We run science workshops in schools. At each, a group aged 14 and over builds a radio-controlled toy tank with a triangular track on each side and drives it from a hand-held transmitter; the tank then stays with us for later sessions, and our staff repair it.

1. Supply 5,000 kits a year, each a vehicle and its transmitter.
2. The vehicle fits our storage tray: 215 mm long, 185 mm wide and 165 mm high without its aerial, 220 mm high with it.
3. Vehicle, transmitter and cells together weigh no more than 1.05 kg.
4. The vehicle runs on 6 V. Both units use AA cells (IEC R6), the only kind we stock, and these are changed without tools. One set lasts a 30-minute session.
5. It reaches 0.3 m/s on a smooth level floor, turns on the spot on a hard floor, and passes over objects 12 mm high between its tracks.
6. Control is by radio in the 27 MHz band, from 5 m away. Each track runs ahead or back at a thumb's push, and stops on release.
7. It bears a hand leaning on its top with 50 N. A track held fast while its drive is on must do no damage.
8. Pieces from our present kits must bolt to the frame. They take M4 screws on a square grid of 8.8 mm.
9. Groups have screwdrivers, sockets, hex keys, a pin punch, a soldering iron and a small bench press.
10. A damaged stretch of track can be replaced alone, with the wheels left on.
11. Use is indoors and dry, at 10 to 30 °C.

# The design

**What the loads come to**

I allow 0.88 kg for the vehicle, or 8.6 N. The hardest duty is turning on the spot, because the end wheels must scrub sideways. With wheels 61.6 mm from the middle, tracks 138 mm apart and friction of 0.8, each track pulls 0.8 × 8.6 × 61.6 / 138 = 3.1 N. At an effective wheel radius of 31.7 mm that is 0.098 N m, so I plan for 0.1 N m.

A hand leaning on the middle adds 50 N, which puts about 15 N on each lower wheel. Together with the pull of a stalled track, I take 40 N on a lower axle.

**A triangle that closes on whole links**

The 8.8 mm grid fixes where axles can go. I choose a wheel that carries the track on by eight links a turn, at about 24.9 mm each. With the lower axles 14 pitches apart and the apex 9 pitches above them, the sides of the axle triangle add up to 123.2 + 2 × 100.3 = 323.8 mm, or 13 links. Eight more go round the wheels, which makes 21.

Other triangles fit the tray but not the links. An apex one pitch higher needs 21.6 links. A base of 16 pitches needs 22.15, so 22 links would have to stretch almost 4 mm further.

**Track and wheels without a tensioner**

A one-piece belt would run more smoothly, but one tear would scrap it. I use separate TPU links on 1.5 mm steel pins, so a punch frees any one of them. The pin grips in the outer knuckles and turns in the tongue.

A sprocket tooth through each link would need an opening where the link carries its tension. Instead, nine fine ribs inside each link mesh with a 96-tooth wheel of module 0.6. At stall the teeth push with 0.34 N m / 29.4 mm = 11.6 N. Even on one rib, loaded over 8 mm and 1.25 mm thick at its base, that is 1.2 MPa of shear. Four lugs on each link guide it over the rim.

A sliding axle would set the tension, but it would need slots and locks in the frame. I let the links do it. They are moulded at 24.6 mm pitch, so the free chain with its hinge play pulled out is 21 × 24.7 = 518.7 mm on a path of about 523 mm. I estimate 6 N of tension, still to be tested.

**Two motors that cannot share an axle line**

Separate motors give steering without clutches. Each gearmotor reaches 18 + 30 + 3 = 51 mm inward from its rail, tags included. The rails are 96.4 mm apart, so two on one line would collide. They go at diagonally opposite corners.

The motor is a 370 size with three stages of 9 and 34 teeth, 53.9 to 1. At 1 A it gives 0.0086 × 53.9 × 0.73 = 0.34 N m stalled, and it is rated at 0.12 N m. At 105 rpm the track runs at 8 × 24.9 mm × 105 / 60 = 0.35 m/s. On a straight speed line, 0.3 m/s leaves about 0.047 N m a side for drag.

**Bearings in square windows**

That margin speaks against steel shafts running in plain ABS bores. With friction of 0.3, the two idlers on a side would use about 0.03 N m of it. Each idler turns in two MF84 ball bearings, one in the frame plate and one in a block behind it. Each drive wheel has one in the rail's window, ahead of the gearbox.

Moulded adapters seat the round bearings in 10.4 mm square windows. At a lower idler the wheel overhangs its outer bearing by 16.5 mm: 40 N × 16.5 mm on the flatted 4 mm shaft gives about 128 MPa, which stainless steel 304 bears. An apex shaft has more to carry. A hand on its wheel and the track's tension come to about 60 N, 18.5 mm outside the end of the flat, and 60 × 18.5 / 5.15 = 216 MPa could bend soft 304. The four idler shafts are alike and could be swapped, so all are cold-drawn, to yield at 350 MPa or more.

The hub has a D bore, pressed 0.08 mm tight on the shaft, and a square boss that keys it to the wheel. Nylon sleeves behind the hubs hold the three wheels of a side in one plane.

**A frame from three plates and one block**

Two 17-hole rails and seven 11-hole plates make the flat parts of the frame: two uprights, a bridge and four deck plates. Eight identical blocks join the decks to the rails, carry the inner idler bearings and support the bridge. A block is 18 mm thick, so with a 4 mm plate above and below it a deck is 26 mm deep, the same as a rail. Crush ribs hold the nuts in the blocks, where no socket reaches.

With 50 N at the middle of the bridge and 70.4 mm between its screw rows, the bending moment is 880 N mm. Across three holes that gives 26 MPa in ABS that yields near 40. The uprights see about 14 MPa beside their lower windows and the rails, bent on edge, about 3.

The tracks stand higher than the bridge, though. A hand on one apex wheel, 22.8 mm outside its upright, bends that plate with 50 × 22.8 = 1,140 N mm. Level with the lower window, two holes leave 26 − 10.4 − 2 × 4.2 = 7.2 mm of the plate's width, so the hand alone gives it 1,140 / (7.2 × 4² / 6) = 59 MPa. That is past the limit of ABS, so both uprights are 6082-T6 aluminium, which yields near 250 MPa. They are dearer, and about 25 g heavier in all.

**Making the pieces**

At 5,000 kits there are 25,000 short ABS plates, 30,000 wheels and 210,000 links a year, enough for injection moulds. All plates but the uprights are ABS, as are blocks and adapters; wheels and hubs are acetal. Moulded plates draft both ways from mid-thickness. Blocks need two slides for windows, bolt holes and nut slots, and links need one on each side for the pin bores.

Uprights, 10,000 a year, are milled from 4 mm sheet, with a 1 mm cutter for the corners of their windows. Idler shafts are cut and pointed from cold-drawn wire, milled flat and ground. Collars are turned brass. Key strips are stamped, and aerials are bent from spring wire.

**Power, radio and leads**

Four AA cells in an open holder on the rear deck give 6 V. The receiver lies on the front deck. Each motor has its own bridge, which shorts it when no key is pressed, and a resettable fuse that holds 0.4 A and trips by 0.8 A. These circuits are specified, but not in the model yet. The rear motor's leads run in the 4 mm gap under the holder, clear of the idler shaft.

The transmitter board stands on the lid of a two-cell box. Four hard posts take the thumbs' push, and a foam pad holds the board down. Two bronze strips make the four keys.

**Building and mending it**

The group builds the decks with receiver and holder, then the side frames with motors and bearings, and joins them. Four motor tags are soldered. Cells and bridge follow, then wheels, and each track is pinned link by link. In service, a punch has free room inboard of the ground run, below the rail.

**Check against the brief**

- *Volume:* the processes suit 5,000 kits a year.
- *Size:* met. About 194 × 168 × 150 mm, and 195 mm high with the aerial, against 215 × 185 × 165 and 220.
- *Mass:* 0.945 kg estimated against 1.05; to be weighed.
- *Cells:* 6 V and AA are met. Both sets are changed by hand, though the transmitter's lid carries the board and stays tied to the box by two short leads. Both motors at rated torque draw 0.8 A, or 0.4 Ah in 30 minutes; to be tested.
- *Speed:* 0.35 m/s unloaded; 0.3 m/s on the floor is to be tested.
- *Turning:* 0.1 N m against 0.12 rated is a thin margin, with drag still to add; to be tested. Above 0.12 it needs a stronger gearmotor.
- *Clearance:* met. The deck bolts' tips are the lowest points, 16 mm up when a link lies flat under the wheel, against 12 needed.
- *Radio:* 27 MHz is specified; each track has its own pair of keys; stop on release and 5 m are to be tested, with an aluminium upright 17 mm from the aerial.
- *Hand load:* met by calculation on an apex wheel. The wheel's upright sees 59 MPa and yields near 250; its shaft sees 216 MPa and yields at 350 or more. The bridge isn't shown: its 26 MPa against 40 leaves out the notch effect of the holes. If a load test leaves it cracked or bent, it must be aluminium too.
- *Held track:* the 1 A stall current exceeds the fuse's trip current; to be tested. On worn cells it may not, so motor heating must be worked out.
- *Present kits:* met, with 4.2 mm holes at 8.8 mm.
- *Tools:* to be tested. I estimate 170 to 570 N to press on a hub, and at the drive wheels that force passes through the clip on the gearbox shaft. Its limit must come from the gearmotor's maker.
- *Track repair:* met. A link's two pins punch out 19 mm below the rail.
- *Indoor use:* met for dry rooms. The bearings have only shields, and the boards are bare. At 30 °C the fuse may hold less than the motor's rated 0.4 A; its size must be checked.

Some weak spots stay open. TPU will creep, and no tensioner takes up the slack; tests must show whether links need a shorter pitch. Acetal hubs may lose grip with time, and then the flat must carry the torque; its pressure at 0.34 N m is to be worked out. The wheels rise and fall about 2 mm as links pass. Two tanks on the same frequency cannot be driven in one room; I must ask the workshops whether they need a second frequency.

design.py (build123d, millimetres) builds the pieces and their assembly, and ends with product, the parts list, where each made piece names the folder of its shop programs. Its other words: bodies: what moves as one, the first standing still; joins: how the copies of a body hold; joints: a tree, each at 0 in the pose drawn; loops: pins that close a linkage; couples: gears, screws, belts and cables; rolls: how it runs on the floor; cables: drawn only; order: each copy with the way it comes from, and how far; show: about six seconds of the product at work; along: threaded on before the wire is fixed; beside: lies by the product; limbs: a latch, tab or flap that bends as part of its piece; yearly: how many are made in a year; spec: the ratings, loads, sizes and flows of such a product; drives: what moves each axis; tolerances: datums, sizes and fits that matter, by piece. Part 1 of 2:

FILE: design.py
"""Radio-controlled tank kit with two triangular link tracks, and its transmitter."""

import functools
import math

from build123d import *


# Hole grid and plates
GRID = 8.8
PLATE_W, PLATE_T, PLATE_CORNER, PLATE_EDGE = 26, 4, 2, 0.5
LONG_HOLES, SHORT_HOLES = 17, 11
HOLE_D, HOLE_CHAMFER = 4.2, 0.4  # clearance for M4
SINK_D, RAIL_SINKS = 6.4, (1, 2, 4)  # countersinks under the screws' heads; in a rail, so many holes from the middle
WINDOW, WINDOW_CORNER, LEAD_IN = 10.4, 0.6, 0.3
DRAFT, CORE_DRAFT = 1, 0.6

# Block
BLOCK_W, BLOCK_T, BLOCK_DEPTH = 26.7, PLATE_W - 2 * PLATE_T, 20.5
BLOCK_WALL, BLOCK_SIDE, FLANGE_CORNER = 3, 2, 3  # walls
COLUMN_X, COLUMN_Y, NECK_X = 5.3, 4.1, 3.75  # the solid columns that the bolts clamp
PANEL_BORDER, PANEL_TOP, PANEL_SINK = 3, 7, 0.25  # a panel starts below the thin wall of the nut slot
NUT_CHANNEL, NUT_SLOT_T, NUT_SLOT_Z, TIP_ROOM = 7.2, 3.4, 13.1, 2  # for an ISO 4032 M4 nut and its screw's tip
NUT_GRIP, NUT_GRIP_T, NUT_RIB_W, NUT_RIB_L, NUT_RAMP = 6.8, 3.1, 1, 6, 2  # four crush ribs wedge each nut at the end of its slot

# Idler bearings
BEARING_BORE, BEARING_D, BEARING_W, BEARING_FLANGE_D, BEARING_FLANGE_T = 4, 8, 3, 9.2, 0.6  # MF84ZZ
INNER_RING_D, OUTER_RING_BORE = 5.2, 6.8
ADAPTER_T, ADAPTER_LIP, ADAPTER_LIP_W, ADAPTER_LIP_T = 3, 12.4, 6, 1.2  # the lips leave a socket room at the nuts beside them
PRESS = 0.08  # keeps adapter and bearing in while they are fitted; in use collars and sleeves trap both
SHAFT_D, SHAFT_L, SHAFT_FLAT, SHAFT_FLAT_L, SHAFT_CHAMFER = 3.98, 56, 1.5, 24, 0.4
COLLAR_D, COLLAR_L, COLLAR_BORE, COLLAR_CHAMFER = 9, 6, 4, 0.3
COLLAR_NOSE_D, COLLAR_NOSE = 5.8, 0.5
GRUB_D, GRUB_PITCH, GRUB_L = 2, 0.4, 2.5
GRUB_Z = (COLLAR_L + COLLAR_NOSE) / 2
SLEEVE_D, SLEEVE_BORE, SLEEVE_L, APEX_SLEEVE_L = 6, 4.1, COLLAR_L, COLLAR_L + PLATE_T  # the hubs stop on them, in one plane

# Gear wheel and hub
MODULE, TEETH, PRESSURE_ANGLE, TOOTH_W = 0.6, 96, 20, 8
TOOTH_STEP, TOOTH_STEP_W = 0.4, 2
WHEEL_R = MODULE * (TEETH + 2) / 2
ROOT_R = MODULE * (TEETH - 2.5) / 2
RIM_W, RIM_INNER_R, WEB_T = 9, 24.6, 3
DISC_R, DISC_RISE, SPOKE_ANGLE, WHEEL_RIB = 12, 1, 45, 1.5
HUB_SCREW_R, DIMPLE_R = 13, 21
HUB_T, HUB_EAR_R, HUB_HALF_W, HUB_NOTCH_W, HUB_NOTCH_X = 3, 4.5, 9, 0.8, 2.6
HUB_BOSS, HUB_BOSS_L = WINDOW - 0.2, WEB_T + DISC_RISE + WHEEL_RIB
HUB_CORE_R, HUB_CORE_D = 4.4, 1.8  # the corners of the boss are cored against sink marks
HUB_PRESS, HUB_PLAY, HUB_GRIP_L = 0.08, 0.04, 4  # the bore grips in the wheel's plane, behind a long lead-in, and is free in the plate; the flat backs it
HUB_BORE_BAND = (-0.03, 0.04)  # the core pin is sized on samples, so that every hub grips
NUT_SINK = 1.8

# Track
LINKS, LINK_W, LINK_T = 21, 30, 4
LINK_PITCH = 24.6  # as moulded; the wheels take up the hinges' play and stretch each link by 0.2, which keeps the track taut
TONGUE_W, NOTCH_X, SHOULDER_X, LINK_CORNER = 9.6, 3.5, 21.6, 1.2
CHEVRON_TIPS, CHEVRON_W, CHEVRON_H, CHEVRON_REACH = (24.6, 16.2), 4, 1.2, 13.5
LUG_GAP, LUG_Y, LUG_R, LUG_TIP_R, LUG_H = 9.4, 6.6, 3.2, 1.7, 6.5
RACK_RIBS, RACK_X, RACK_ROOT, RACK_H, RIB_BASE, RIB_TIP = 9, 12.45, 0.7, 1.2, 1.25, 0.45
PIN_D, PIN_POINT_D, PIN_POINT_L, KNUCKLE_BORE = 1.5, 0.6, 1.2, 1.3
HINGE_PLAY = 0.2  # beside the tongue and round the pin
NOTCH_W, TONGUE_BORE = TONGUE_W + HINGE_PLAY, PIN_D + HINGE_PLAY
SEAT_R = WHEEL_R + RACK_ROOT
GROUND_RUN = 32  # axle to the lowest pin
LINK_BEND, LINK_TURN = (-90, 75), 45  # what a free hinge allows; a wheel's turn for one link, 12 teeth

# Gearmotor: 370 can, 25 mm spur gearbox
GEARBOX_D, GEARBOX_L, GEARBOX_BOSS_D, GEARBOX_BOSS_L, GEARBOX_SCREWS = 25, 18, 7, 2.5, 17
GEARBOX_FRONT, GEARBOX_BACK, CLIP_R, CLIP_T = 3, 2, 3, 0.5  # end plates and the shaft's clip
GEARBOX_SEAM_Z, CAP_DIMPLE_R, CAP_DIMPLE_ANGLE = -15, 10, 27
CAN_D, CAN_L, CAN_WALL, END_CAP_T, TERMINAL_X, TERMINAL_L = 24.4, 30, 0.8, 2, 8.8, 3
OUTPUT_L, OUTPUT_FLAT_L, ROTOR_SHAFT_D = 26, 12, 2
PINION_D, GEAR_D, GEAR_T = 2.7, 10.2, 2  # pitch diameters of 9 and 34 teeth, module 0.3; three such stages give 53.9 to 1
GEAR_LEVELS = (-14, -10, -6)
GEAR_CENTRES = (PINION_D + GEAR_D) / 2
GEAR_PINS = [(way * GEAR_CENTRES / 2, GEAR_CENTRES * math.sqrt(3) / 2) for way in (-1, 1)]
GEAR_PIN_D = 1.5
MOTOR_END = -GEARBOX_L - CAN_L
RATED_TORQUE, STALL_TORQUE, OUTPUT_RPM = 0.12, 0.34, 105  # N m at 0.4 and at 1 A

# Screws and nuts
HEAD_D, HEAD_LAND, WAFER_T = 7, 0.3, 1.6
HEAD_PROUD = HEAD_LAND + (HEAD_D - SINK_D) / 2  # its cone bears on 18 mm2, with 20 MPa at 0.3 N m
SCREW_L, BOLT_L, MOTOR_SCREW_L, DECK_SCREW_L, ANTENNA_SCREW_L = 12, 30, 8, 14, 4
NUTS = {4: (7, 3.2), 3: (5.5, 2.4), 2: (4, 1.6)}  # ISO 4032: across flats, height
PAN_HEADS = {3: (5.6, 2.4), 2: (4, 1.6)}  # ISO 7045: diameter, height
SPACER_D, SPACER_L, BOARD_SPACER_D, BOARD_SPACER_L, M3_CLEAR, M2_CLEAR = 10, 4, 7, 3, 3.2, 2.2
WASHER_D, WASHER_T = 7, 0.5  # ISO 7089 M3

# Cells, holder and battery box
CELL_D, CELL_L, CELL_PITCH, CELL_PLAY = 14.3, 50.3, 14.8, 0.35  # IEC R6
HOLDER_L, HOLDER_W, HOLDER_H, HOLDER_WALL, HOLDER_FLOOR = 58, 62, 16, 1.5, 1.8
HOLDER_HOLE_Y = 8.4
HOLDER_CELL_Z = HOLDER_FLOOR + CELL_D / 2
HOLDER_CLIP_L, HOLDER_CLIP_Z = 16, HOLDER_CELL_Z + 2.5
HOLDER_SLOTS = [(k - 1.5) * CELL_PITCH for k in range(4)]
STRIP_W, STRIP_T, BUTTON_R, BUTTON_T, RIVET_SINK = 6.6, 0.3, 2.6, 0.4, 0.5
BAY_L = HOLDER_L - 2 * HOLDER_WALL
SPRING_L = BAY_L - CELL_L - 2 * (STRIP_T + BUTTON_T)  # as fitted; 8 when free
BOX_W, BOX_H, BOX_D, BOX_WALL, LID_T = 33, 68, 18, 1.5, 1.5
BOX_CELL_Z = -BOX_D + 1.2 + CELL_D / 2
BOX_RED_X, BOX_BLACK_Y, BOX_SWITCH = 3, 62, (-6, 62)
LID_HOOKS, LID_SLIDE, LID_PLAY = (18, 38, 62), 6, 0.1  # the lid slides so far toward the lower end, and lifts off
HOOK_L, HOOK_T, HOOK_TOE, HOOK_LEDGE = 5, 1.2, 0.7, 1.1
DETENT_H, DETENT_W, DETENT_RAMP = 0.3, 10, 30  # it rides over the end wall at about 7 N, and strains the lid 0.3%

# Boards
BOARD_T, WIRE_D, LEAD_D = 1.6, 0.8, 1.3
RX_X, RX_Y, RX_L, RX_W = -28, -5, 30, 46
RX_SCREWS = [(-2 * GRID - RX_X, -2 * GRID - RX_Y), (-3 * GRID - RX_X, -RX_Y)]
RX_COIL = (-10, 11.5)
RX_PADS = {"front green": (-7, 21.2), "front yellow": (-2.5, 21.2), "rear green": (4, 21.2), "rear yellow": (8.5, 21.2), "plus": (11.5, 6), "minus": (12.5, 14)}
RX_ANTENNA_L, RX_ANTENNA_FOOT, RX_EYE_R, ANTENNA_BEND_R, EYE_LEAD = 138, 10, 2, 1.6, 0.4
TX_OUTLINE = [(0, 0), (34, 0), (34, 21), (66.5, 21), (66.5, 28), (64, 33), (0, 33)]
TX_HOLES, TX_HOLE_D = [(5, 29.5), (14, 8.5), (35.5, 25.5), (63, 26.5)], 2.4
TX_SCREW, TX_COIL, TX_CHOKE, TX_LAMP = (21.5, 29.5), (29, 26.5), (16, 27), (20.5, 22.5)
TX_KEYS = [(6.5, 15.5, -90), (49, 27, 0)]
TX_PADS = {"plus": (13, 4), "minus": (31, 2.5)}
TX_ANTENNA_L, TX_EYE_R, LAMP_TURN = 112, 1.8, -12
# The board stands on the lid on four hard posts, which take the thumbs' push; a foam pad between them holds it down, with 0.1 MPa at most for 10 N on a key
TX_POSTS, TX_POST_D, TX_LIFT = [(9.4, 2.3), (32, 6.3), (33.6, 29.2), (6.6, 20.5)], 4, 3
TAPE_AT, TAPE_SIZE = (15, 14.1), (12, 15)
COIL_W, COIL_PINS, CHOKE_PINS, LAMP_PINS, PART_LEAD_D, PART_HOLE_D = 7, 5, 7.6, 2, 0.5, 0.8
LAMP_LEGS_L, LAMP_Z = 11.5, 2
KEY_T, KEY_L, KEY_W, KEY_ARM_W, KEY_SLOT, KEY_ROOT, KEY_RELIEF = 0.61, 17, 11, 2.6, 0.7, 3, 0.5
KEY_ROOT_X, KEY_PLATE_W, KEY_BEND_R = KEY_ROOT + KEY_RELIEF - KEY_L / 2, KEY_W - 2 * (KEY_ARM_W + KEY_SLOT), 2 * KEY_T
KEY_ARM = [(15, 9.6), (-40, 0.7), (25, 3.4)]  # each bend, and the straight after it: the rise, the fall from the hump, the tip
KEY_PRESS = 2.8
KEY_TAB_W, KEY_TAB_L, KEY_TAB_X, KEY_TAB_HOLE = 1.6, 1.4, 10, 2.5
STUD_D, STUD_H, STUD_SHANK, STUD_HOLE = 2.6, 1.3, 1.2, 1.4
STUD_AT = (8.4, (KEY_ARM_W - KEY_W) / 2)

# Places
AXLE_X, AXLE_Z = 7 * GRID, GROUND_RUN + LINK_T / 2 + CHEVRON_H
APEX_Z = AXLE_Z + 9 * GRID
RAIL_Y = 4 * GRID + PLATE_W / 2  # inner face
DECK_X, DECK_Z = 3 * GRID, AXLE_Z + PLATE_W / 2
TRACK_Y = 69
HUB_Y = TRACK_Y + WEB_T / 2 + DISC_RISE
HOLDER_X = 2 * GRID
TX_AT, TX_TURN = (-118, 18), -42
TX_BOARD_AT, TX_BOARD_TURN = (-24, 41.8), -10
LEFT, RIGHT = -1, 1
SIDES = (LEFT, RIGHT)
# Wheels: side, x, z, angle of the hub screws to the nearest tooth; the first two are driven
WHEELS = {
    "left drive": (LEFT, AXLE_X, AXLE_Z, -28),
    "right drive": (RIGHT, -AXLE_X, AXLE_Z, 117),
    "left idler": (LEFT, -AXLE_X, AXLE_Z, -23),
    "right idler": (RIGHT, AXLE_X, AXLE_Z, 25),
    "left apex": (LEFT, 0, APEX_Z, 36),
    "right apex": (RIGHT, 0, APEX_Z, 13),
}
DRIVEN, IDLERS = list(WHEELS)[:2], list(WHEELS)[2:]
FIRST_LINK = 99  # the heading of the link that lies on the right drive wheel; the left one's mirrors it
UP = (Align.CENTER, Align.CENTER, Align.MIN)
DOWN = (Align.CENTER, Align.CENTER, Align.MAX)


def tan(degrees):
    return math.tan(math.radians(degrees))


def polar(radius, degrees):
    return radius * math.cos(math.radians(degrees)), radius * math.sin(math.radians(degrees))


def half_section(*points):
    """A closed outline of (radius, z) points, to be revolved about Z."""
    with BuildSketch(Plane.XZ) as section:
        Polygon(*points, align=None)
    return section.sketch


# ---------------------------------------------------------------- moulded pieces


def grid_plate(holes, sunk, moulded=True):
    """Three rows of holes, with a square window in the second place from each end. sunk: the holes, counted from the middle, that are countersunk on top. A milled plate has no draft, and its edges are chamfered."""
    window_x = (holes - 3) / 2 * GRID
    spots = [((i - (holes - 1) / 2) * GRID, j * GRID) for i in range(holes) for j in (-1, 0, 1) if j or i not in (1, holes - 2)]
    with BuildPart() as plate:
        with BuildSketch():
            RectangleRounded(2 * window_x + PLATE_W, PLATE_W, PLATE_CORNER)
        extrude(amount=PLATE_T / 2, taper=DRAFT if moulded else 0)
        (fillet if moulded else chamfer)(plate.edges().group_by(Axis.Z)[-1], PLATE_EDGE)
        with BuildSketch():
            with Locations((-window_x, 0), (window_x, 0)):
                RectangleRounded(WINDOW, WINDOW, WINDOW_CORNER)
        extrude(amount=PLATE_T / 2, mode=Mode.SUBTRACT)
        chamfer([e for w in plate.faces().filter_by(Plane.XY).sort_by(Axis.Z)[-1].inner_wires() for e in w.edges()], LEAD_IN)
        with Locations([(x, y, PLATE_T / 2) for x, y in spots]):
            CounterSinkHole(HOLE_D / 2, HOLE_D / 2 + HOLE_CHAMFER, counter_sink_angle=90)
        mirror(about=Plane.XY)
        if sunk:
            with Locations([(way * i * GRID, j * GRID, PLATE_T / 2) for i, j in sunk for way in (-1, 1)]):
                CounterSinkHole(HOLE_D / 2, SINK_D / 2, counter_sink_angle=90)
    return plate.part


def make_long_plate():
    return grid_plate(LONG_HOLES, [(i, 0) for i in RAIL_SINKS])


def make_short_plate():
    return grid_plate(SHORT_HOLES, [((SHORT_HOLES - 3) / 2, j) for j in (-1, 1)])


def crush_rib(crest, root):
    """The side view of a rib that ramps up toward the end of a nut's slot."""
    start = NUT_SLOT_Z - NUT_RIB_L
    corners = [(crest, NUT_SLOT_Z), (crest, start), (root, start - NUT_RAMP), (root, NUT_SLOT_Z)]
    return corners if root > crest else corners[::-1]


def nut_slots():
    """Two T-slots in a block's back, behind its three-hole wall."""
    wall = PLATE_W / 2 - BLOCK_WALL
    with BuildPart(mode=Mode.PRIVATE) as slots:
        with BuildSketch(Plane.XY.offset(NUT_SLOT_Z)):
            with Locations((-GRID, wall), (GRID, wall)):
                Rectangle(NUT_CHANNEL, NUT_SLOT_T, align=(Align.CENTER, Align.MAX))
                Rectangle(HOLE_D, NUT_SLOT_T + TIP_ROOM, align=(Align.CENTER, Align.MAX))
        extrude(amount=-NUT_SLOT_Z, taper=-CORE_DRAFT)
        with BuildSketch(Plane.XZ.offset(NUT_SLOT_T / 2 - wall)):  # a rib on each of the nut's flats
            with Locations((-GRID, 0), (GRID, 0)):
                for way in (-1, 1):
                    Polygon(*crush_rib(way * NUT_GRIP / 2, way * (NUT_CHANNEL / 2 + LEAD_IN)), align=None)
        extrude(amount=NUT_RIB_W / 2, both=True, mode=Mode.SUBTRACT)
        beside_tip = (HOLE_D + NUT_GRIP) / 4
        with BuildSketch(*[Plane.YZ.offset(x + way * beside_tip) for x in (-GRID, GRID) for way in (-1, 1)]):  # two that press it against the wall
            Polygon(*crush_rib(wall - NUT_GRIP_T, wall - NUT_SLOT_T - LEAD_IN), align=None)
        extrude(amount=NUT_RIB_W / 2, both=True, mode=Mode.SUBTRACT)
    return slots.part


def side_panels():
    """The sunk panel in each side of a block, open toward its mouth."""
    with BuildPart(mode=Mode.PRIVATE) as panels:
        with BuildSketch(Plane.XZ.offset(PANEL_TOP - PLATE_W / 2)):
            with Locations([(way * (BLOCK_W / 2 - PANEL_SINK + BLOCK_SIDE), BLOCK_T / 2) for way in (-1, 1)]):
                Rectangle(2 * BLOCK_SIDE, BLOCK_T - 2 * PANEL_BORDER)
        extrude(amount=BLOCK_DEPTH - PANEL_TOP, taper=-CORE_DRAFT)
    return panels.part


def make_block():
    """An open box about its window's axis Z: the back on z = 0, the three-hole wall toward +y, the flange on top."""
    top, mouth = PLATE_W / 2, PLATE_W / 2 - BLOCK_DEPTH
    wide = BLOCK_W / 2 + BLOCK_DEPTH * tan(CORE_DRAFT)
    tip = wide - (mouth + top) * tan(DRAFT)
    with BuildPart() as block:
        with BuildSketch() as outline:
            Polygon((-tip, -top), (tip, -top), (wide, mouth), (BLOCK_W / 2, top), (-BLOCK_W / 2, top), (-wide, mouth), align=None)
            fillet(outline.vertices().group_by(Axis.Y)[0], FLANGE_CORNER)
            fillet(outline.vertices().group_by(Axis.Y)[-1], PLATE_EDGE)
        extrude(amount=BLOCK_T)
        floor = Plane(origin=(0, top - BLOCK_WALL, BLOCK_T / 2), x_dir=(1, 0, 0), z_dir=(0, -1, 0))
        # the pocket narrows in two steps, between the columns and between the nuts
        for half_width, y in ((NECK_X, top - BLOCK_WALL), (COLUMN_X, COLUMN_X), (BLOCK_W / 2 - BLOCK_SIDE, -COLUMN_Y)):
            depth = top - BLOCK_WALL - y
            with BuildSketch(floor.offset(depth)):
                Rectangle(2 * half_width, BLOCK_T - 2 * BLOCK_WALL + 2 * depth * tan(CORE_DRAFT))
            extrude(amount=PLATE_W, taper=-CORE_DRAFT, mode=Mode.SUBTRACT)
        add([nut_slots(), side_panels()], mode=Mode.SUBTRACT)
        # only the flange runs on past the mouth
        flange_z = [BLOCK_T - BLOCK_WALL + (top - BLOCK_WALL - y) * tan(CORE_DRAFT) for y in (mouth, -top - 1)]
        with BuildSketch(Plane.YZ):
            Polygon((-top - 1, -1), (mouth, -1), (mouth, flange_z[0]), (-top - 1, flange_z[1]), align=None)
        extrude(amount=BLOCK_W, both=True, mode=Mode.SUBTRACT)
        with BuildSketch():
            RectangleRounded(WINDOW, WINDOW, WINDOW_CORNER)
            with Locations((-GRID, 0), (GRID, 0)):
                Circle(HOLE_D / 2)
        extrude(amount=BLOCK_T, mode=Mode.SUBTRACT)
        with Locations((0, -GRID, BLOCK_T)), GridLocations(GRID, 1, 3, 1):
            Hole(HOLE_D / 2, depth=BLOCK_T / 2)
        with Locations(floor), GridLocations(GRID, 1, 3, 1):
            Cylinder(HOLE_D / 2, BLOCK_WALL, align=DOWN, mode=Mode.SUBTRACT)
        chamfer([e for w in block.faces().filter_by(Plane.XY).sort_by(Axis.Z)[-1].inner_wires() for e in w.edges()], LEAD_IN)
    return block.part


def make_bearing_adapter():
    """A square plug that seats a round bearing in a window; its lips bear on z = 0."""
    with BuildPart() as adapter:
        with BuildSketch():
            RectangleRounded(WINDOW + PRESS, WINDOW + PRESS, WINDOW_CORNER + PRESS / 2)
        extrude(amount=-ADAPTER_T)
        chamfer(adapter.edges().group_by(Axis.Z)[0], LEAD_IN)
        with BuildSketch():
            RectangleRounded(ADAPTER_LIP_W, ADAPTER_LIP, WINDOW_CORNER)
        extrude(amount=ADAPTER_LIP_T)
        with Locations((0, 0, ADAPTER_LIP_T)):
            CounterSinkHole((BEARING_D - PRESS) / 2, (BEARING_D - PRESS) / 2 + LEAD_IN, counter_sink_angle=90)
    return adapter.part


def make_gear_wheel():
    """About Z, with the face that takes the hub toward +z and the hub screws on X."""
    flank = []  # straight, as a rack's: at 96 teeth the involute is within 0.02 of it
    for radius, from_pitch in ((ROOT_R, -1.25 * MODULE), (WHEEL_R, MODULE)):
        flank.append((radius, math.degrees((math.pi * MODULE / 4 - 0.04 - from_pitch * tan(PRESSURE_ANGLE)) / radius)))
    tooth = [(r, -a) for r, a in flank] + flank[::-1]
    web, face, shoulder = WEB_T / 2, RIM_W / 2, ROOT_R - 0.3
    mouth = RIM_INNER_R + (face - web) * tan(2 * DRAFT)
    with BuildPart() as wheel:
        with BuildSketch():
            Polygon(*[polar(r, a + k * 360 / TEETH) for k in range(TEETH) for r, a in tooth], align=None)
            Circle(shoulder - 1, mode=Mode.SUBTRACT)
        extrude(amount=TOOTH_W / 2, both=True)
        with BuildSketch(Plane.XY.offset(TOOTH_W / 2)):  # the tips step down toward the outer face
            Circle(WHEEL_R + 1)
            Circle(WHEEL_R - TOOTH_STEP, mode=Mode.SUBTRACT)
        extrude(amount=-TOOTH_STEP_W, mode=Mode.SUBTRACT)
        rim = [(RIM_INNER_R, web), (mouth, face), (shoulder - LEAD_IN, face), (shoulder, TOOTH_W / 2)]
        revolve(half_section(*[(r, -z) for r, z in rim], *rim[::-1]), Axis.Z)
        with BuildSketch():
            Circle(DISC_R)
            with PolarLocations(0, 4):
                Polygon((0, 0), *[polar(shoulder - 0.5, a * SPOKE_ANGLE / 2) for a in (-1, 0, 1)], align=None)
        extrude(amount=web, both=True)
        # raised seat for the hub
        with BuildSketch(Plane.XY.offset(web)):
            Circle(DISC_R)
            with Locations((-HUB_SCREW_R, 0), (HUB_SCREW_R, 0)):
                Circle(HUB_EAR_R)
        extrude(amount=DISC_RISE)
        # ribs on the inner face, clear of the nuts
        with BuildSketch(Plane.XY.offset(-web)):
            Circle(DISC_R)
            Circle(DISC_R - WHEEL_RIB, mode=Mode.SUBTRACT)
            with PolarLocations(HUB_SCREW_R, 4):
                RegularPolygon(NUT_CHANNEL / 2, 6, major_radius=False, rotation=30, mode=Mode.SUBTRACT)
            RectangleRounded(WINDOW + 2 * WHEEL_RIB, WINDOW + 2 * WHEEL_RIB, WINDOW_CORNER + WHEEL_RIB, rotation=45)
        extrude(amount=-WHEEL_RIB)
        with BuildSketch(Plane.XY.offset(web + DISC_RISE)):
            RectangleRounded(WINDOW, WINDOW, WINDOW_CORNER, rotation=45)
        extrude(amount=-HUB_BOSS_L, taper=CORE_DRAFT, mode=Mode.SUBTRACT)
        with PolarLocations(HUB_SCREW_R, 4):
            Hole(HOLE_D / 2)
        with BuildSketch(Plane.XY.offset(-web)):  # pockets for the hub's nuts
            with PolarLocations(HUB_SCREW_R, 2):
                RegularPolygon(NUT_CHANNEL / 2, 6, major_radius=False, rotation=30)
        extrude(amount=NUT_SINK, mode=Mode.SUBTRACT)
        with Locations((-DIMPLE_R, 0, web), (DIMPLE_R, 0, web)):
            Hole(1.2, depth=0.3)
    return wheel.part


def make_hub():
    """The diamond plate stands on z = 0; the square boss points down. The notched D bore is pressed onto a 4 mm D-shaft."""
    with BuildPart() as hub:
        with BuildSketch():
            Polygon((HUB_SCREW_R, 0), (0, HUB_HALF_W - HUB_EAR_R), (-HUB_SCREW_R, 0), (0, HUB_EAR_R - HUB_HALF_W), align=None)
            offset(amount=HUB_EAR_R)
        extrude(amount=HUB_T)
        fillet(hub.edges().group_by(Axis.Z)[-1], PLATE_EDGE)
        with BuildSketch():
            RectangleRounded(HUB_BOSS, HUB_BOSS, 1, rotation=45)
        extrude(amount=-HUB_BOSS_L, taper=CORE_DRAFT)
        chamfer(hub.edges().group_by(Axis.Z)[0], LEAD_IN)
        for over, depth in ((-HUB_PRESS, -HUB_BOSS_L), (HUB_PLAY, HUB_T)):
            with BuildSketch():
                Circle((SHAFT_D + over) / 2)
                with Locations((SHAFT_FLAT + over / 2, 0)):
                    Rectangle(SHAFT_D, SHAFT_D, align=(Align.MIN, Align.CENTER), mode=Mode.SUBTRACT)
            extrude(amount=depth, mode=Mode.SUBTRACT)
        mouth = hub.faces().sort_by(Axis.Z)[0]
        chamfer(mouth.inner_wires()[0].edges(), LEAD_IN, HUB_BOSS_L - HUB_GRIP_L, reference=mouth)
        with BuildSketch():
            Rectangle(HUB_NOTCH_X, HUB_NOTCH_W, align=(Align.MIN, Align.CENTER))
        extrude(amount=HUB_BOSS_L, both=True, mode=Mode.SUBTRACT)
        with BuildSketch(Plane.XY.offset(-HUB_BOSS_L)):
            with PolarLocations(HUB_CORE_R, 4):
                Circle(HUB_CORE_D / 2)
        extrude(amount=HUB_BOSS_L, taper=DRAFT, mode=Mode.SUBTRACT)
        with Locations((-HUB_SCREW_R, 0, HUB_T), (HUB_SCREW_R, 0, HUB_T)):
            CounterSinkHole(HOLE_D / 2, SINK_D / 2, counter_sink_angle=90)
    return hub.part


def make_track_link():
    """Its own pin lies on Y, the next link's at x = LINK_PITCH; the tread faces +z."""
    half, middle = LINK_T / 2, LINK_PITCH / 2
    with BuildPart() as lug:
        with BuildSketch(Plane.XZ) as bullet:
            Polygon((0, 0), (0, -LUG_H), (LUG_TIP_R, -LUG_H), (LUG_R, 0), align=None)
            fillet(bullet.vertices().group_by(Axis.Y)[0].sort_by(Axis.X)[-1], LUG_TIP_R)
        revolve(axis=Axis.Z)
        split(bisect_by=Plane(origin=(0, TONGUE_W / 2 - LUG_Y, 0), z_dir=(0, 1, tan(4))))
    with BuildPart() as link:
        with BuildSketch() as plan:
            with Locations((-half, 0)):
                RectangleRounded(SHOULDER_X + half, LINK_W, LINK_CORNER, align=(Align.MIN, Align.CENTER))
                Rectangle(LINK_PITCH + LINK_T, TONGUE_W, align=(Align.MIN, Align.CENTER))
                Rectangle(NOTCH_X + half, NOTCH_W, align=(Align.MIN, Align.CENTER), mode=Mode.SUBTRACT)
        extrude(amount=half, both=True)
        # round knuckles
        with BuildSketch(Plane.XZ):
            with Locations((middle, 0)):
                SlotCenterToCenter(LINK_PITCH, LINK_T)
        extrude(amount=LINK_W, both=True, mode=Mode.INTERSECT)
        # chevrons
        inner = CHEVRON_REACH - CHEVRON_W / 2
        with BuildSketch(Plane.XY.offset(half)):
            with Locations([(x, 0) for x in CHEVRON_TIPS]):
                Polygon((0, 0), (-CHEVRON_REACH, CHEVRON_REACH), (-CHEVRON_W - inner, inner), (-CHEVRON_W, 0), (-CHEVRON_W - inner, -inner), (-CHEVRON_REACH, -CHEVRON_REACH), align=None)
        extrude(amount=CHEVRON_H, taper=8)
        # the rack that the wheels' teeth drive, sunk between the lugs
        with BuildSketch(Plane.XZ):
            with Locations((0, -RACK_ROOT)):
                Rectangle(SHOULDER_X, half, align=(Align.MIN, Align.MAX))
            with Locations((RACK_X, -RACK_ROOT)), GridLocations(math.pi * MODULE, 1, RACK_RIBS, 1):
                Polygon((RIB_BASE / 2, 0), (-RIB_BASE / 2, 0), (-RIB_TIP / 2, -RACK_H), (RIB_TIP / 2, -RACK_H), align=None, mode=Mode.SUBTRACT)
        extrude(amount=TONGUE_W / 2, both=True, mode=Mode.SUBTRACT)
        for turn in (0, 180):
            with Locations(Pos(middle, 0, -half) * Rot(0, 0, turn)), Locations((-LUG_GAP / 2, LUG_Y), (LUG_GAP / 2, LUG_Y)):
                add(lug.part)
        # the pins' bores, with a cone at each mouth
        for x, bore, width in ((0, KNUCKLE_BORE, LINK_W), (LINK_PITCH, TONGUE_BORE, TONGUE_W)):
            with Locations([Pos(x, way * width / 2) * Rot(-90 * way, 0, 0) for way in (-1, 1)]):
                CounterSinkHole(bore / 2, bore / 2 + LEAD_IN, depth=width / 2, counter_sink_angle=90)
    return link.part


# ---------------------------------------------------------------- metal pieces


def make_upright():
    """A short plate in aluminium: a hand on an apex wheel would bend one of ABS."""
    return grid_plate(SHORT_HOLES, [], moulded=False)


def make_idler_shaft():
    """From the hub's end at z = 0 downward, with the flat toward +x."""
    with BuildPart() as shaft:
        Cylinder(SHAFT_D / 2, SHAFT_L, align=DOWN)
        chamfer(shaft.edges().filter_by(GeomType.CIRCLE), SHAFT_CHAMFER)
        with Locations((SHAFT_FLAT, 0, 0)):
            Box(SHAFT_D, SHAFT_D, SHAFT_FLAT_L, align=(Align.MIN, Align.CENTER, Align.MAX), mode=Mode.SUBTRACT)
    return shaft.part


def make_collar():
    """The nose, on z = 0, touches only the bearing's inner ring."""
    with BuildPart() as collar:
        with Locations((0, 0, COLLAR_NOSE)):
            Cylinder(COLLAR_D / 2, COLLAR_L - COLLAR_NOSE, align=UP)
        chamfer(collar.edges().filter_by(GeomType.CIRCLE), COLLAR_CHAMFER)
        Cylinder(COLLAR_NOSE_D / 2, COLLAR_NOSE, align=UP)
        with Locations(Rot(180, 0, 0)):
            CounterSinkHole(COLLAR_BORE / 2, COLLAR_BORE / 2 + COLLAR_CHAMFER, counter_sink_angle=90)
        with BuildSketch(Plane.YZ):
            with Locations((0, GRUB_Z)):
                Circle(GRUB_D / 2)
        extrude(amount=COLLAR_D, mode=Mode.SUBTRACT)
    return collar.part


def antenna(eye_r, length, foot=0):
    """An eye about Z that lies on z = 0; the wire leaves it along +y, and rises after the foot if it has one. A second eye makes its tip blunt."""
    z = WIRE_D / 2
    with BuildPart() as wire:
        with BuildLine() as path:
            Line((EYE_LEAD, eye_r, z), (0, eye_r, z))
            ThreePointArc((0, eye_r, z), (0, -eye_r, z), (eye_r, 0, z))
            run = Line((eye_r, 0, z), (eye_r, foot or length, z))
            if foot:
                rise = TangentArc(run @ 1, (eye_r, foot + ANTENNA_BEND_R, z + ANTENNA_BEND_R), tangent=(0, 1, 0))
                run = Line(rise @ 1, rise @ 1 + Vector(0, 0, length))
            across = Vector(0, -eye_r, 0) if foot else Vector(-eye_r, 0, 0)
            tip = ThreePointArc(run @ 1, run @ 1 + 2 * across, run @ 1 + across - eye_r * (run % 1))
            Line(tip @ 1, tip @ 1 - EYE_LEAD * across.normalized())
        with BuildSketch(Plane(origin=(EYE_LEAD, eye_r, z), z_dir=(-1, 0, 0))):
            Circle(WIRE_D / 2)
        sweep(path=path.wire())
    return wire.part


def make_receiver_antenna():
    return antenna(RX_EYE_R, RX_ANTENNA_L, RX_ANTENNA_FOOT)


def make_transmitter_antenna():
    return antenna(TX_EYE_R, TX_ANTENNA_L)


def strip_section(start, bends):
    """The side view of strip that lies on z = 0 from x = start, for the length of a relief, and then takes each (bend, straight) in turn."""
    with BuildLine() as middle:
        edge, heading = PolarLine((start, KEY_T / 2), KEY_RELIEF, 0), 0
        for angle, length in bends:
            edge = JernArc(edge @ 1, polar(1, heading), KEY_BEND_R + KEY_T / 2, angle)
            heading += angle
            edge = PolarLine(edge @ 1, length, heading)
    with BuildSketch(Plane.XZ) as section:
        for edge in middle.edges():
            trace(edge, KEY_T)
    return section.sketch


def make_key_strip():
    """A plate on z = 0 with two solder tabs, and two spring arms that rise from its cross bars toward opposite ends."""
    arm = strip_section(KEY_ROOT_X - KEY_RELIEF, KEY_ARM)
    tab = strip_section(KEY_L / 2, [(-90, KEY_TAB_L)])
    with BuildPart() as half:
        with BuildSketch():
            Rectangle(KEY_L, KEY_PLATE_W)
            with Locations((-KEY_L / 2, -KEY_W / 2)):
                Rectangle(KEY_ROOT, KEY_W / 2, align=(Align.MIN, Align.MIN))
        extrude(amount=KEY_T)
        extrude(arm.moved(Pos(0, STUD_AT[1], 0)), amount=KEY_ARM_W / 2, both=True)
        extrude(tab, amount=KEY_TAB_W / 2, both=True)
    with BuildPart() as strip:
        with PolarLocations(0, 2):
            add(half.part)
    return strip.part


# ---------------------------------------------------------------- boards


def pin_pair(gap):
    return [(-gap / 2, 0), (gap / 2, 0)]


KEY_PLACES = [Pos(x, y) * Rot(0, 0, turn) for x, y, turn in TX_KEYS]
STUD_PLACES = [key * Pos(way * STUD_AT[0], way * STUD_AT[1]) for key in KEY_PLACES for way in (1, -1)]
CHOKE_PLACE = Pos(*TX_CHOKE) * Rot(0, 0, 90)
LAMP_PLACE = Pos(*TX_LAMP) * Rot(0, 0, LAMP_TURN)


def make_receiver_board():
    with BuildPart() as board:
        with BuildSketch():
            Rectangle(RX_L, RX_W)
            with Locations(RX_SCREWS):
                Circle(M3_CLEAR / 2, mode=Mode.SUBTRACT)
            with Locations(RX_COIL), Locations(pin_pair(COIL_PINS)):
                Circle(PART_HOLE_D / 2, mode=Mode.SUBTRACT)
            with Locations(list(RX_PADS.values())):
                Circle(PART_HOLE_D / 2, mode=Mode.SUBTRACT)
        extrude(amount=BOARD_T)
    return board.part


def make_transmitter_board():
    with BuildPart() as board:
        with BuildSketch() as outline:
            Polygon(*TX_OUTLINE, align=None)
            fillet(outline.vertices().sort_by_distance((*TX_OUTLINE[2], 0))[0], 1)
            with Locations(TX_HOLES):
                Circle(TX_HOLE_D / 2, mode=Mode.SUBTRACT)
            with Locations(TX_SCREW):
                Circle(M2_CLEAR / 2, mode=Mode.SUBTRACT)
            with Locations(KEY_PLACES), Locations(pin_pair(2 * KEY_TAB_X)):
                Circle(KEY_TAB_HOLE / 2, mode=Mode.SUBTRACT)
            with Locations(STUD_PLACES):
                Circle(STUD_HOLE / 2, mode=Mode.SUBTRACT)
            for place, gap in ((Pos(*TX_COIL), COIL_PINS), (CHOKE_PLACE, CHOKE_PINS), (LAMP_PLACE, LAMP_PINS)):
                with Locations(place), Locations(pin_pair(gap)):
                    Circle(PART_HOLE_D / 2, mode=Mode.SUBTRACT)
            with Locations(list(TX_PADS.values())):
                Circle(PART_HOLE_D / 2, mode=Mode.SUBTRACT)
        extrude(amount=BOARD_T)
    return board.part


# ---------------------------------------------------------------- bought pieces


def cross_screw(d, length, head, top):
    """A screw with the head's (radius, z) outline from the shank outward, and a cross recess in its top."""
    with BuildPart() as screw:
        revolve(half_section((0, -length), (0.4 * d, -length), (d / 2, 0.1 * d - length), *head, (0, top)), Axis.Z)
        for plane in (Plane.XZ, Plane.YZ):
            with BuildSketch(plane):
                Polygon((-0.15 * d, top - 0.45 * d), (0.15 * d, top - 0.45 * d), (0.55 * d, top), (-0.55 * d, top), align=None)
            extrude(amount=0.12 * d, both=True, mode=Mode.SUBTRACT)
    return screw.part


def sunk_screw(d, length, head_d):
    return cross_screw(d, length, [(d / 2, -HEAD_LAND - (head_d - d) / 2), (head_d / 2, -HEAD_LAND), (head_d / 2, 0)], 0)


def pan_screw(d, length):
    r, high = PAN_HEADS[d][0] / 2, PAN_HEADS[d][1]
    return cross_screw(d, length, [(d / 2, 0), (r, 0), (r, 0.45 * high), (0.85 * r, 0.8 * high), (0.58 * r, high)], high)


def nut(d):
    flats, high = NUTS[d]
    with BuildPart() as hexagon:
        with BuildSketch():
            RegularPolygon(flats / 2, 6, major_radius=False, rotation=30)
        extrude(amount=high)
        rise = 0.1 * flats * tan(30)
        revolve(half_section((d / 2, 0), (0.49 * flats, 0), (0.59 * flats, rise), (0.59 * flats, high - rise), (0.49 * flats, high), (d / 2, high)), Axis.Z, mode=Mode.INTERSECT)
    return hexagon.part


def turned(*points):
    with BuildPart() as body:
        revolve(half_section(*points), Axis.Z)
    return body.part


def make_frame_screw():
    return sunk_screw(4, SCREW_L, HEAD_D)


def make_block_bolt():
    r = HEAD_D / 2
    return cross_screw(4, BOLT_L, [(2, 0), (r, 0), (r, WAFER_T - 0.5), (r - 0.5, WAFER_T)], WAFER_T)


def make_holder_screw():
    return sunk_screw(3, DECK_SCREW_L, PAN_HEADS[3][0])


def make_motor_screw():
    return pan_screw(3, MOTOR_SCREW_L)


def make_board_screw():
    return pan_screw(3, DECK_SCREW_L)


def make_antenna_screw():
    return pan_screw(2, ANTENNA_SCREW_L)


def make_m4_nut():
    return nut(4)


def make_m3_nut():
    return nut(3)


def make_m2_nut():
    return nut(2)


def make_grub_screw():
    with BuildPart() as grub:
        Cylinder(GRUB_D / 2, GRUB_L, align=DOWN)
        chamfer(grub.edges().sort_by(Axis.Z)[0], 0.25)
        with BuildSketch():
            RegularPolygon(0.45, 6, major_radius=False)
        extrude(amount=-0.8, mode=Mode.SUBTRACT)
    return grub.part


def make_track_pin():
    """Its point is on z = 0; it is pressed in until its other end is flush with the link."""
    r = PIN_D / 2
    return turned((0, 0), (PIN_POINT_D / 2, 0), (r, PIN_POINT_L), (r, LINK_W - 0.15), (r - 0.15, LINK_W), (0, LINK_W))


def ring(bore, d, length):
    return turned((bore / 2, 0), (d / 2, 0), (d / 2, length), (bore / 2, length))


def make_washer():
    return ring(M3_CLEAR, WASHER_D, WASHER_T)


def make_spacer():
    return ring(M3_CLEAR, SPACER_D, SPACER_L)


def make_board_spacer():
    return ring(M3_CLEAR, BOARD_SPACER_D, BOARD_SPACER_L)


def make_axle_sleeve():
    return ring(SLEEVE_BORE, SLEEVE_D, SLEEVE_L)


def make_apex_sleeve():
    return ring(SLEEVE_BORE, SLEEVE_D, APEX_SLEEVE_L)


def make_bearing_outer_ring():
    """With its shields; the flange bears on z = 0."""
    back, r, shield = BEARING_FLANGE_T - BEARING_W, OUTER_RING_BORE / 2, INNER_RING_D / 2 + 0.05
    return turned((r, back), (BEARING_D / 2, back), (BEARING_D / 2, 0), (BEARING_FLANGE_D / 2, 0), (BEARING_FLANGE_D / 2, BEARING_FLANGE_T), (r, BEARING_FLANGE_T),
                  (r, BEARING_FLANGE_T - 0.2), (shield, BEARING_FLANGE_T - 0.2), (shield, back + 0.2), (r, back + 0.2))


def make_bearing_inner_ring():
    back = BEARING_FLANGE_T - BEARING_W
    return turned((BEARING_BORE / 2, back), (INNER_RING_D / 2, back), (INNER_RING_D / 2, BEARING_FLANGE_T), (BEARING_BORE / 2, BEARING_FLANGE_T))


def make_gearbox():
    """Sleeve, end plates, pillars, bush and gear pins; the mounting face is z = 0."""
    room = GEARBOX_L - GEARBOX_FRONT - GEARBOX_BACK
    with BuildPart() as case:
        Cylinder(GEARBOX_D / 2, GEARBOX_L, align=DOWN)
        chamfer(case.edges().filter_by(GeomType.CIRCLE), 0.4)
        with BuildSketch(Plane.XY.offset(GEARBOX_SEAM_Z)):  # where the sleeve meets the back plate's rim
            Circle(GEARBOX_D / 2)
            Circle(GEARBOX_D / 2 - 0.2, mode=Mode.SUBTRACT)
        extrude(amount=-0.4, mode=Mode.SUBTRACT)
        Cylinder(GEARBOX_BOSS_D / 2, GEARBOX_BOSS_L, align=UP)
        with Locations((0, 0, GEARBOX_BOSS_L)):
            Hole(CLIP_R + 0.1, depth=CLIP_T + 0.05)
        with BuildSketch(Plane.XY.offset(-GEARBOX_FRONT)):
            Circle(GEARBOX_D / 2 - 0.5)
            with Locations(pin_pair(GEARBOX_SCREWS)):
                Circle(2.3, mode=Mode.SUBTRACT)
            with Locations(GEAR_PINS):
                Circle(GEAR_PIN_D / 2, mode=Mode.SUBTRACT)
        extrude(amount=-room, mode=Mode.SUBTRACT)
        Hole(SHAFT_D / 2 + 0.02)
        with Locations(pin_pair(GEARBOX_SCREWS)):
            Cylinder(1.5, 6, align=DOWN, mode=Mode.SUBTRACT)
    return case.part


def make_output_shaft():
    """With the last gear, drawn at its pitch circle, and the clip that holds it."""
    with BuildPart() as shaft:
        with Locations((0, 0, OUTPUT_L)):
            Cylinder(SHAFT_D / 2, OUTPUT_L - GEAR_LEVELS[2], align=DOWN)
        chamfer(shaft.edges().sort_by(Axis.Z)[-1], SHAFT_CHAMFER)
        with Locations((SHAFT_FLAT, 0, OUTPUT_L)):
            Box(SHAFT_D, SHAFT_D, OUTPUT_FLAT_L, align=(Align.MIN, Align.CENTER, Align.MAX), mode=Mode.SUBTRACT)
        with Locations((0, 0, GEAR_LEVELS[2])):
            Cylinder(GEAR_D / 2 - 0.05, GEAR_T, align=UP)
            Cylinder(3, -GEAR_LEVELS[2] - GEARBOX_FRONT - 0.05, align=UP)
        with Locations((0, 0, GEARBOX_BOSS_L)):
            Cylinder(CLIP_R, CLIP_T, align=DOWN)
    return shaft.part


def compound_gear(stage):
    """A wheel and the pinion above it, drawn at their pitch circles, on a sleeve between the end plates."""
    low, high, sleeve = GEARBOX_BACK - GEARBOX_L + 0.05, -GEARBOX_FRONT - 0.05, GEAR_PIN_D / 2 + 0.3
    z0, z1, big, small = GEAR_LEVELS[stage], GEAR_LEVELS[stage + 1] + GEAR_T, GEAR_D / 2 - 0.05, PINION_D / 2 - 0.05
    bore = GEAR_PIN_D / 2 + 0.03
    return turned((bore, low), (sleeve, low), (sleeve, z0), (big, z0), (big, z0 + GEAR_T), (small, z0 + GEAR_T), (small, z1), (sleeve, z1), (sleeve, high), (bore, high))


def make_first_gear():
    return compound_gear(0)


def make_second_gear():
    return compound_gear(1)


def make_motor_can():
    """The drawn can with its rear bush, two magnet arcs and the end cap."""
    with BuildPart() as can:
        with Locations((0, 0, -GEARBOX_L)):
            Cylinder(CAN_D / 2, CAN_L, align=DOWN)
        fillet(can.edges().sort_by(Axis.Z)[-1], 1)
        with Locations((0, 0, -GEARBOX_L - END_CAP_T)):
            Cylinder(CAN_D / 2 - CAN_WALL, CAN_L - 2 * END_CAP_T, align=DOWN, mode=Mode.SUBTRACT)
        with BuildSketch(Plane.XY.offset(-GEARBOX_L - 4)):  # magnets
            Circle(CAN_D / 2 - CAN_WALL)
            Circle(8.4, mode=Mode.SUBTRACT)
            Rectangle(CAN_D, 6, mode=Mode.SUBTRACT)
        extrude(amount=-17)
        with BuildSketch(Plane.XY.offset(MOTOR_END)):  # seam of the end cap
            Circle(CAN_D / 2 - CAN_WALL)
            Circle(CAN_D / 2 - CAN_WALL - 0.4, mode=Mode.SUBTRACT)
        extrude(amount=0.4, mode=Mode.SUBTRACT)
        with Locations((0, 0, MOTOR_END)):
            Cylinder(3.2, 2, align=DOWN)
        fillet(can.edges().sort_by(Axis.Z)[0], 0.8)
        with BuildSketch(Plane.XY.offset(MOTOR_END)):  # vents, and slots for the terminals
            with Locations((0, -5.5), (0, 5.5)):
                Circle(0.8)
            with Locations(pin_pair(8.6)):
                SlotOverall(3.5, 1, rotation=90)
            with Locations(pin_pair(2 * TERMINAL_X)):
                Rectangle(2.4, 4.4)
        extrude(amount=END_CAP_T, mode=Mode.SUBTRACT)
        with BuildSketch(Plane.XY.offset(MOTOR_END)):  # a stake on each side of a terminal holds the brush carrier
            with Locations([polar(CAP_DIMPLE_R, turn + way * CAP_DIMPLE_ANGLE) for turn in (0, 180) for way in (-1, 1)]):
                Circle(0.8)
        extrude(amount=0.4, mode=Mode.SUBTRACT)
        with Locations((0, 0, MOTOR_END)):
            Cylinder(ROTOR_SHAFT_D / 2 + 0.02, CAN_L, align=UP, mode=Mode.SUBTRACT)
    return can.part


def make_motor_brush():
    """A terminal in its insulator, with the brush leaf that reaches the commutator."""
    with BuildPart() as brush:
        with Locations((TERMINAL_X, 0, MOTOR_END)):
            Box(2.4, 4.4, END_CAP_T, align=UP)
            Box(2, 0.4, TERMINAL_L, align=DOWN)
        with Locations((TERMINAL_X + 1, 0, MOTOR_END + END_CAP_T)):
            Box(2, 0.4, 3, align=(Align.MAX, Align.CENTER, Align.MIN))
        with Locations((TERMINAL_X, 0, MOTOR_END + END_CAP_T + 1.5)):
            Box(TERMINAL_X - 2.55, 0.4, 1.5, align=(Align.MAX, Align.CENTER, Align.MIN))
    return brush.part


def make_motor_rotor():
    """Shaft, commutator, three wound poles and the pinion."""
    stack = -GEARBOX_L - 5
    with BuildPart() as rotor:
        with Locations((0, 0, MOTOR_END + 0.2)):
            Cylinder(ROTOR_SHAFT_D / 2, GEAR_LEVELS[0] - MOTOR_END, align=UP)
        with Locations((0, 0, MOTOR_END + END_CAP_T + 0.05)):
            Cylinder(2.5, CAN_L - 2 * END_CAP_T - 0.1, align=UP)
        with BuildSketch(Plane.XY.offset(stack)):
            Circle(8)
            with PolarLocations(7, 3):
                Rectangle(4, 1.6, mode=Mode.SUBTRACT)
        extrude(amount=-15)
        with Locations((0, 0, stack + 2)), PolarLocations(4.3, 3, start_angle=60):
            Box(4.5, 5.5, 19, align=DOWN)
        with Locations((0, 0, GEAR_LEVELS[0])):
            Cylinder(PINION_D / 2 - 0.05, GEAR_T, align=UP)
    return rotor.part


def make_cell():
    r = CELL_D / 2
    return turned((0, 0), (r - 0.4, 0), (r, 0.5), (r, 48.6), (r - 0.4, 49.1), (2.55, 49.1), (2.55, CELL_L), (0, CELL_L))


def make_cell_holder():
    """Open tray for four AA cells along X, on z = 0."""
    with BuildPart() as tray:
        with BuildSketch(Plane.YZ) as end:
            Rectangle(HOLDER_W, HOLDER_H, align=(Align.CENTER, Align.MIN))
            fillet(end.vertices(), 3)
        extrude(amount=HOLDER_L / 2, both=True)
        with BuildSketch(Plane.YZ):
            with Locations([(y, HOLDER_CELL_Z) for y in HOLDER_SLOTS]):
                Circle((CELL_D + CELL_PLAY) / 2)
        extrude(amount=BAY_L / 2, both=True, mode=Mode.SUBTRACT)
        # open at both ends; in the middle, clips reach over the cells
        with Locations([(x, 0, HOLDER_CELL_Z - 3) for x, _ in pin_pair((BAY_L + HOLDER_CLIP_L) / 2)]):
            Box((BAY_L - HOLDER_CLIP_L) / 2, 4 * CELL_PITCH, HOLDER_H, align=UP, mode=Mode.SUBTRACT)
        with Locations((0, 0, HOLDER_CLIP_Z)):
            Box(HOLDER_CLIP_L, HOLDER_W, HOLDER_H, align=UP, mode=Mode.SUBTRACT)
        for way in (-1, 1):
            with Locations(Plane.YZ.offset(way * HOLDER_L / 2)), Locations([(y, HOLDER_CELL_Z) for y in HOLDER_SLOTS]):
                Cylinder(3.8, 2 * RIVET_SINK, mode=Mode.SUBTRACT)
                Cylinder(1, 2 * HOLDER_WALL, mode=Mode.SUBTRACT)
        with Locations([(0, way * HOLDER_HOLE_Y, HOLDER_FLOOR - HEAD_LAND) for way in (-1, 1)]):
            CounterSinkHole(M3_CLEAR / 2, PAN_HEADS[3][0] / 2, counter_sink_angle=90)
            Cylinder(HEAD_D / 2, 4, align=UP, mode=Mode.SUBTRACT)
    return tray.part


def make_holder_rivet():
    """Through the end wall, whose inner face is z = 0."""
    out, top = RIVET_SINK - HOLDER_WALL, STRIP_T + BUTTON_T
    return turned((0, out - 0.3), (1, out - 0.3), (1.3, out - 0.6), (2.2, out - 0.4), (2.2, out), (1, out), (1, STRIP_T), (BUTTON_R, STRIP_T), (BUTTON_R, top), (0, top))


def make_holder_strip():
    with BuildPart() as strip:
        with BuildSketch():
            SlotCenterToCenter(CELL_PITCH, STRIP_W)
            with Locations(pin_pair(CELL_PITCH)):
                Circle(1, mode=Mode.SUBTRACT)
        extrude(amount=STRIP_T)
    return strip.part


def make_holder_washer():
    return turned((1, 0), (STRIP_W / 2, 0), (STRIP_W / 2, STRIP_T), (1, STRIP_T))


def make_cell_spring():
    return turned((BUTTON_R, 0), (BUTTON_R, -BUTTON_T), (BUTTON_R + 0.6, -BUTTON_T), (BUTTON_R + 0.6, 0), (2.1, SPRING_L), (1.5, SPRING_L))

def make_battery_box():
    """Stands on y = 0, with the lid's outer face at z = 0; the switch lies above the cells."""
    inner_w = BOX_W - 2 * BOX_WALL
    with BuildPart() as box:
        with BuildSketch(Plane.XY.offset(-LID_T)):
            RectangleRounded(BOX_W, BOX_H, 2.5, align=(Align.CENTER, Align.MIN))
        extrude(amount=LID_T - BOX_D)
        fillet(box.edges().group_by(Axis.Z)[0], 1)
        with BuildSketch(Plane.XY.offset(BOX_CELL_Z - CELL_D / 2)):
            with Locations((0, BOX_WALL)):
                Rectangle(inner_w, BOX_H - 2 * BOX_WALL, align=(Align.CENTER, Align.MIN))
            with Locations((0, BOX_WALL + BAY_L)):
                Rectangle(inner_w, 1, align=(Align.CENTER, Align.MIN), mode=Mode.SUBTRACT)
        extrude(amount=BOX_D, mode=Mode.SUBTRACT)
        with Locations((0, 0, -LID_T - 2.5)):  # slot in the lower end
            Box(11, 2 * BOX_WALL, 1.4, mode=Mode.SUBTRACT)
        # for each of the lid's hooks, a way down in the side wall and a way along under a ledge
        span, floor = inner_w + 2 * HOOK_TOE, -LID_T - HOOK_LEDGE - HOOK_T - 2 * LID_PLAY
        with Locations([(0, y - LID_SLIDE - HOOK_L / 2 - LID_PLAY, floor) for y in LID_HOOKS]):
            Box(span, HOOK_L + 2 * LID_PLAY, -floor, align=(Align.CENTER, Align.MIN, Align.MIN), mode=Mode.SUBTRACT)
            Box(span, HOOK_L + LID_PLAY + LID_SLIDE, HOOK_T + 2 * LID_PLAY, align=(Align.CENTER, Align.MIN, Align.MIN), mode=Mode.SUBTRACT)
        with Locations(Pos(BOX_RED_X, BOX_H, BOX_CELL_Z) * Rot(90, 0, 0), Pos(BOX_W / 2, BOX_BLACK_Y, BOX_CELL_Z) * Rot(0, 90, 0)):  # the leads' holes
            Cylinder(0.9, 2 * BOX_WALL, mode=Mode.SUBTRACT)
        with Locations([(x, BOX_WALL + BAY_L + 0.5, BOX_CELL_Z) for x, _ in pin_pair(CELL_PITCH)]):
            Box(2, 1, 2, mode=Mode.SUBTRACT)
        with Locations((*BOX_SWITCH, -BOX_D)):
            Box(5, 2.4, 4, mode=Mode.SUBTRACT)
    return box.part


def make_box_lid():
    with BuildPart() as lid:
        with BuildSketch():
            RectangleRounded(BOX_W, BOX_H, 2.5, align=(Align.CENTER, Align.MIN))
        extrude(amount=-LID_T)
        fillet(lid.edges().group_by(Axis.Z)[-1], 1)
        for k, length in enumerate((3.5, 4.5, 5.5, 6.5)):  # thumb grooves
            with Locations((0, 16 + 1.6 * k, 0)):
                Box(length, 0.7, 0.8, mode=Mode.SUBTRACT)
        with Locations((0, BOX_WALL + BAY_L / 2, -LID_T)), Locations(pin_pair(CELL_PITCH)):  # ribs on the cells
            Box(1, 36, -LID_T - BOX_CELL_Z - CELL_D / 2 - CELL_PLAY, align=DOWN)
        # three hooks on each side hold it down
        leg, toe = BOX_W / 2 - BOX_WALL - LID_PLAY, -LID_T - HOOK_LEDGE - LID_PLAY
        hook = [(leg, -LID_T), (leg - HOOK_T, -LID_T), (leg - HOOK_T, toe - HOOK_T), (leg + HOOK_TOE, toe - HOOK_T), (leg + HOOK_TOE, toe), (leg, toe)]
        with BuildSketch(*[Plane.XZ.offset(-y) for y in LID_HOOKS]):
            for way in (-1, 1):
                Polygon(*[(way * x, z) for x, z in hook[::way]], align=None)
        extrude(amount=HOOK_L / 2, both=True)
        # a ramped detent behind the lower end wall keeps it from sliding
        ramp = DETENT_H / tan(DETENT_RAMP)
        with BuildSketch(Plane.YZ):
            with Locations((BOX_WALL, -LID_T)):
                Polygon((0, 0), (ramp, -DETENT_H), (2 * ramp, -DETENT_H), (3 * ramp, 0), align=None)
        extrude(amount=DETENT_W / 2, both=True)
    return lid.part


def make_box_contact():
    """A plate on z = 0 with its solder tag through the partition."""
    with BuildPart() as contact:
        Box(8, 8, STRIP_T, align=UP)
        Cylinder(BUTTON_R, STRIP_T + BUTTON_T, align=UP)
        Box(2, 2, 1.5, align=DOWN)
    return contact.part


def make_box_bridge():
    with BuildPart() as bridge:
        Box(CELL_PITCH + 8, 8, STRIP_T, align=UP)
        with Locations(pin_pair(CELL_PITCH)):
            Cylinder(BUTTON_R, STRIP_T + BUTTON_T, align=UP)
    return bridge.part


def make_box_switch():
    with BuildPart() as switch:
        Box(8.6, 3.6, 3.6, align=UP)
        with Locations((1, 0, 0)):
            Box(2, 2, 2.4, align=DOWN)
        with Locations((0, 0, 3.6)), Locations(pin_pair(5)):
            Box(0.8, 0.8, 2, align=UP)
    return switch.part


def make_foam_tape():
    with BuildPart() as tape:
        Box(*TAPE_SIZE, TX_LIFT, align=DOWN)
    return tape.part


def make_board_post():
    with BuildPart() as post:
        Cylinder(TX_POST_D / 2, TX_LIFT, align=DOWN)
    return post.part


def leads(gap, top):
    """Two leads from that height down through a board whose upper face is z = 0."""
    with BuildPart(mode=Mode.PRIVATE) as pair:
        with Locations((0, 0, top)), Locations(pin_pair(gap)):
            Cylinder(PART_LEAD_D / 2, top + BOARD_T + 0.8, align=DOWN)
    return pair.part


def make_tuning_coil():
    with BuildPart() as former:
        with BuildSketch():
            RectangleRounded(COIL_W, COIL_W, 0.8)
        extrude(amount=2.5)
        Cylinder(2.5, 7, align=UP)
        with GridLocations(COIL_W - 1.6, COIL_W - 1.6, 2, 2):
            Cylinder(0.7, 4.5, align=UP)
        with Locations((0, 0, 7)):
            Hole(1.4, depth=4.5)
        add(leads(COIL_PINS, 1))
    return former.part


def make_coil_core():
    with BuildPart() as core:
        with Locations((0, 0, 2.5)):
            Cylinder(1.4, 4, align=UP)
        with Locations((0, 0, 6.5)):
            Box(1.8, 0.5, 1, mode=Mode.SUBTRACT)
    return core.part


def make_antenna_coil():
    return make_tuning_coil()


def make_antenna_core():
    return make_coil_core()


def make_choke():
    r = 1.6
    with BuildPart() as choke:
        with BuildSketch(Plane.XY.offset(r)) as section:
            Polygon((-3.2, 0), (3.2, 0), (3.2, r), (1, r), (0.5, r - 0.3), (-0.5, r - 0.3), (-1, r), (-3.2, r), align=None)
            fillet([v for v in section.vertices() if abs(v.X) > 3 and v.Y > 1], 1.2)
        revolve(axis=Axis((0, 0, r), (1, 0, 0)))
        with Locations((0, 0, r)):
            Cylinder(0.3, CHOKE_PINS + 0.8, rotation=(0, 90, 0))
        add(leads(CHOKE_PINS, r))
    return choke.part


def make_lamp():
    """A 3 mm LED that lies along -y on its long legs."""
    with BuildPart() as lamp:
        with Locations(Plane.XZ.offset(LAMP_LEGS_L)), Locations((0, LAMP_Z)):
            Cylinder(1.6, 5, align=UP)
        fillet(lamp.edges().sort_by(Axis.Y)[0], 1.5)
        with Locations(Plane.XZ.offset(LAMP_LEGS_L)), Locations((0, LAMP_Z)):
            Cylinder(LAMP_Z, 1, align=UP)
        with Locations((0, 0.3, LAMP_Z)), Locations(pin_pair(LAMP_PINS)):
            Box(0.6, LAMP_LEGS_L + 0.3, 0.5, align=(Align.CENTER, Align.MAX, Align.CENTER))
        add(leads(LAMP_PINS, LAMP_Z))
    return lamp.part


def make_lamp_sleeve():
    with BuildPart() as sleeve:
        with BuildSketch(Plane.XZ.offset(0.5)):
            with Locations((0, LAMP_Z)):
                Ellipse(2.1, 1.6)
                Rectangle(LAMP_PINS + 0.6, 0.5, mode=Mode.SUBTRACT)
        extrude(amount=LAMP_LEGS_L - 0.5)
    return sleeve.part


def make_contact_stud():
    r, tail = STUD_SHANK / 2, -BOARD_T - 0.8
    return turned((0, tail), (r, tail), (r, 0), (STUD_D / 2, 0), (STUD_D / 2, STUD_H - 0.3), (STUD_D / 2 - 0.5, STUD_H), (0, STUD_H))


# ---------------------------------------------------------------- places


def outward(side, x, z, y, angle=0):
    """A frame at that distance y from the middle plane, whose Z points outward and whose X rises by the angle."""
    return Pos(x, side * y, z) * Rot(-90 * side, 0, 0) * Rot(0, 0, -side * angle)


def inward(side, x, z, y, angle=0):
    return outward(-side, x, z, -y, angle)
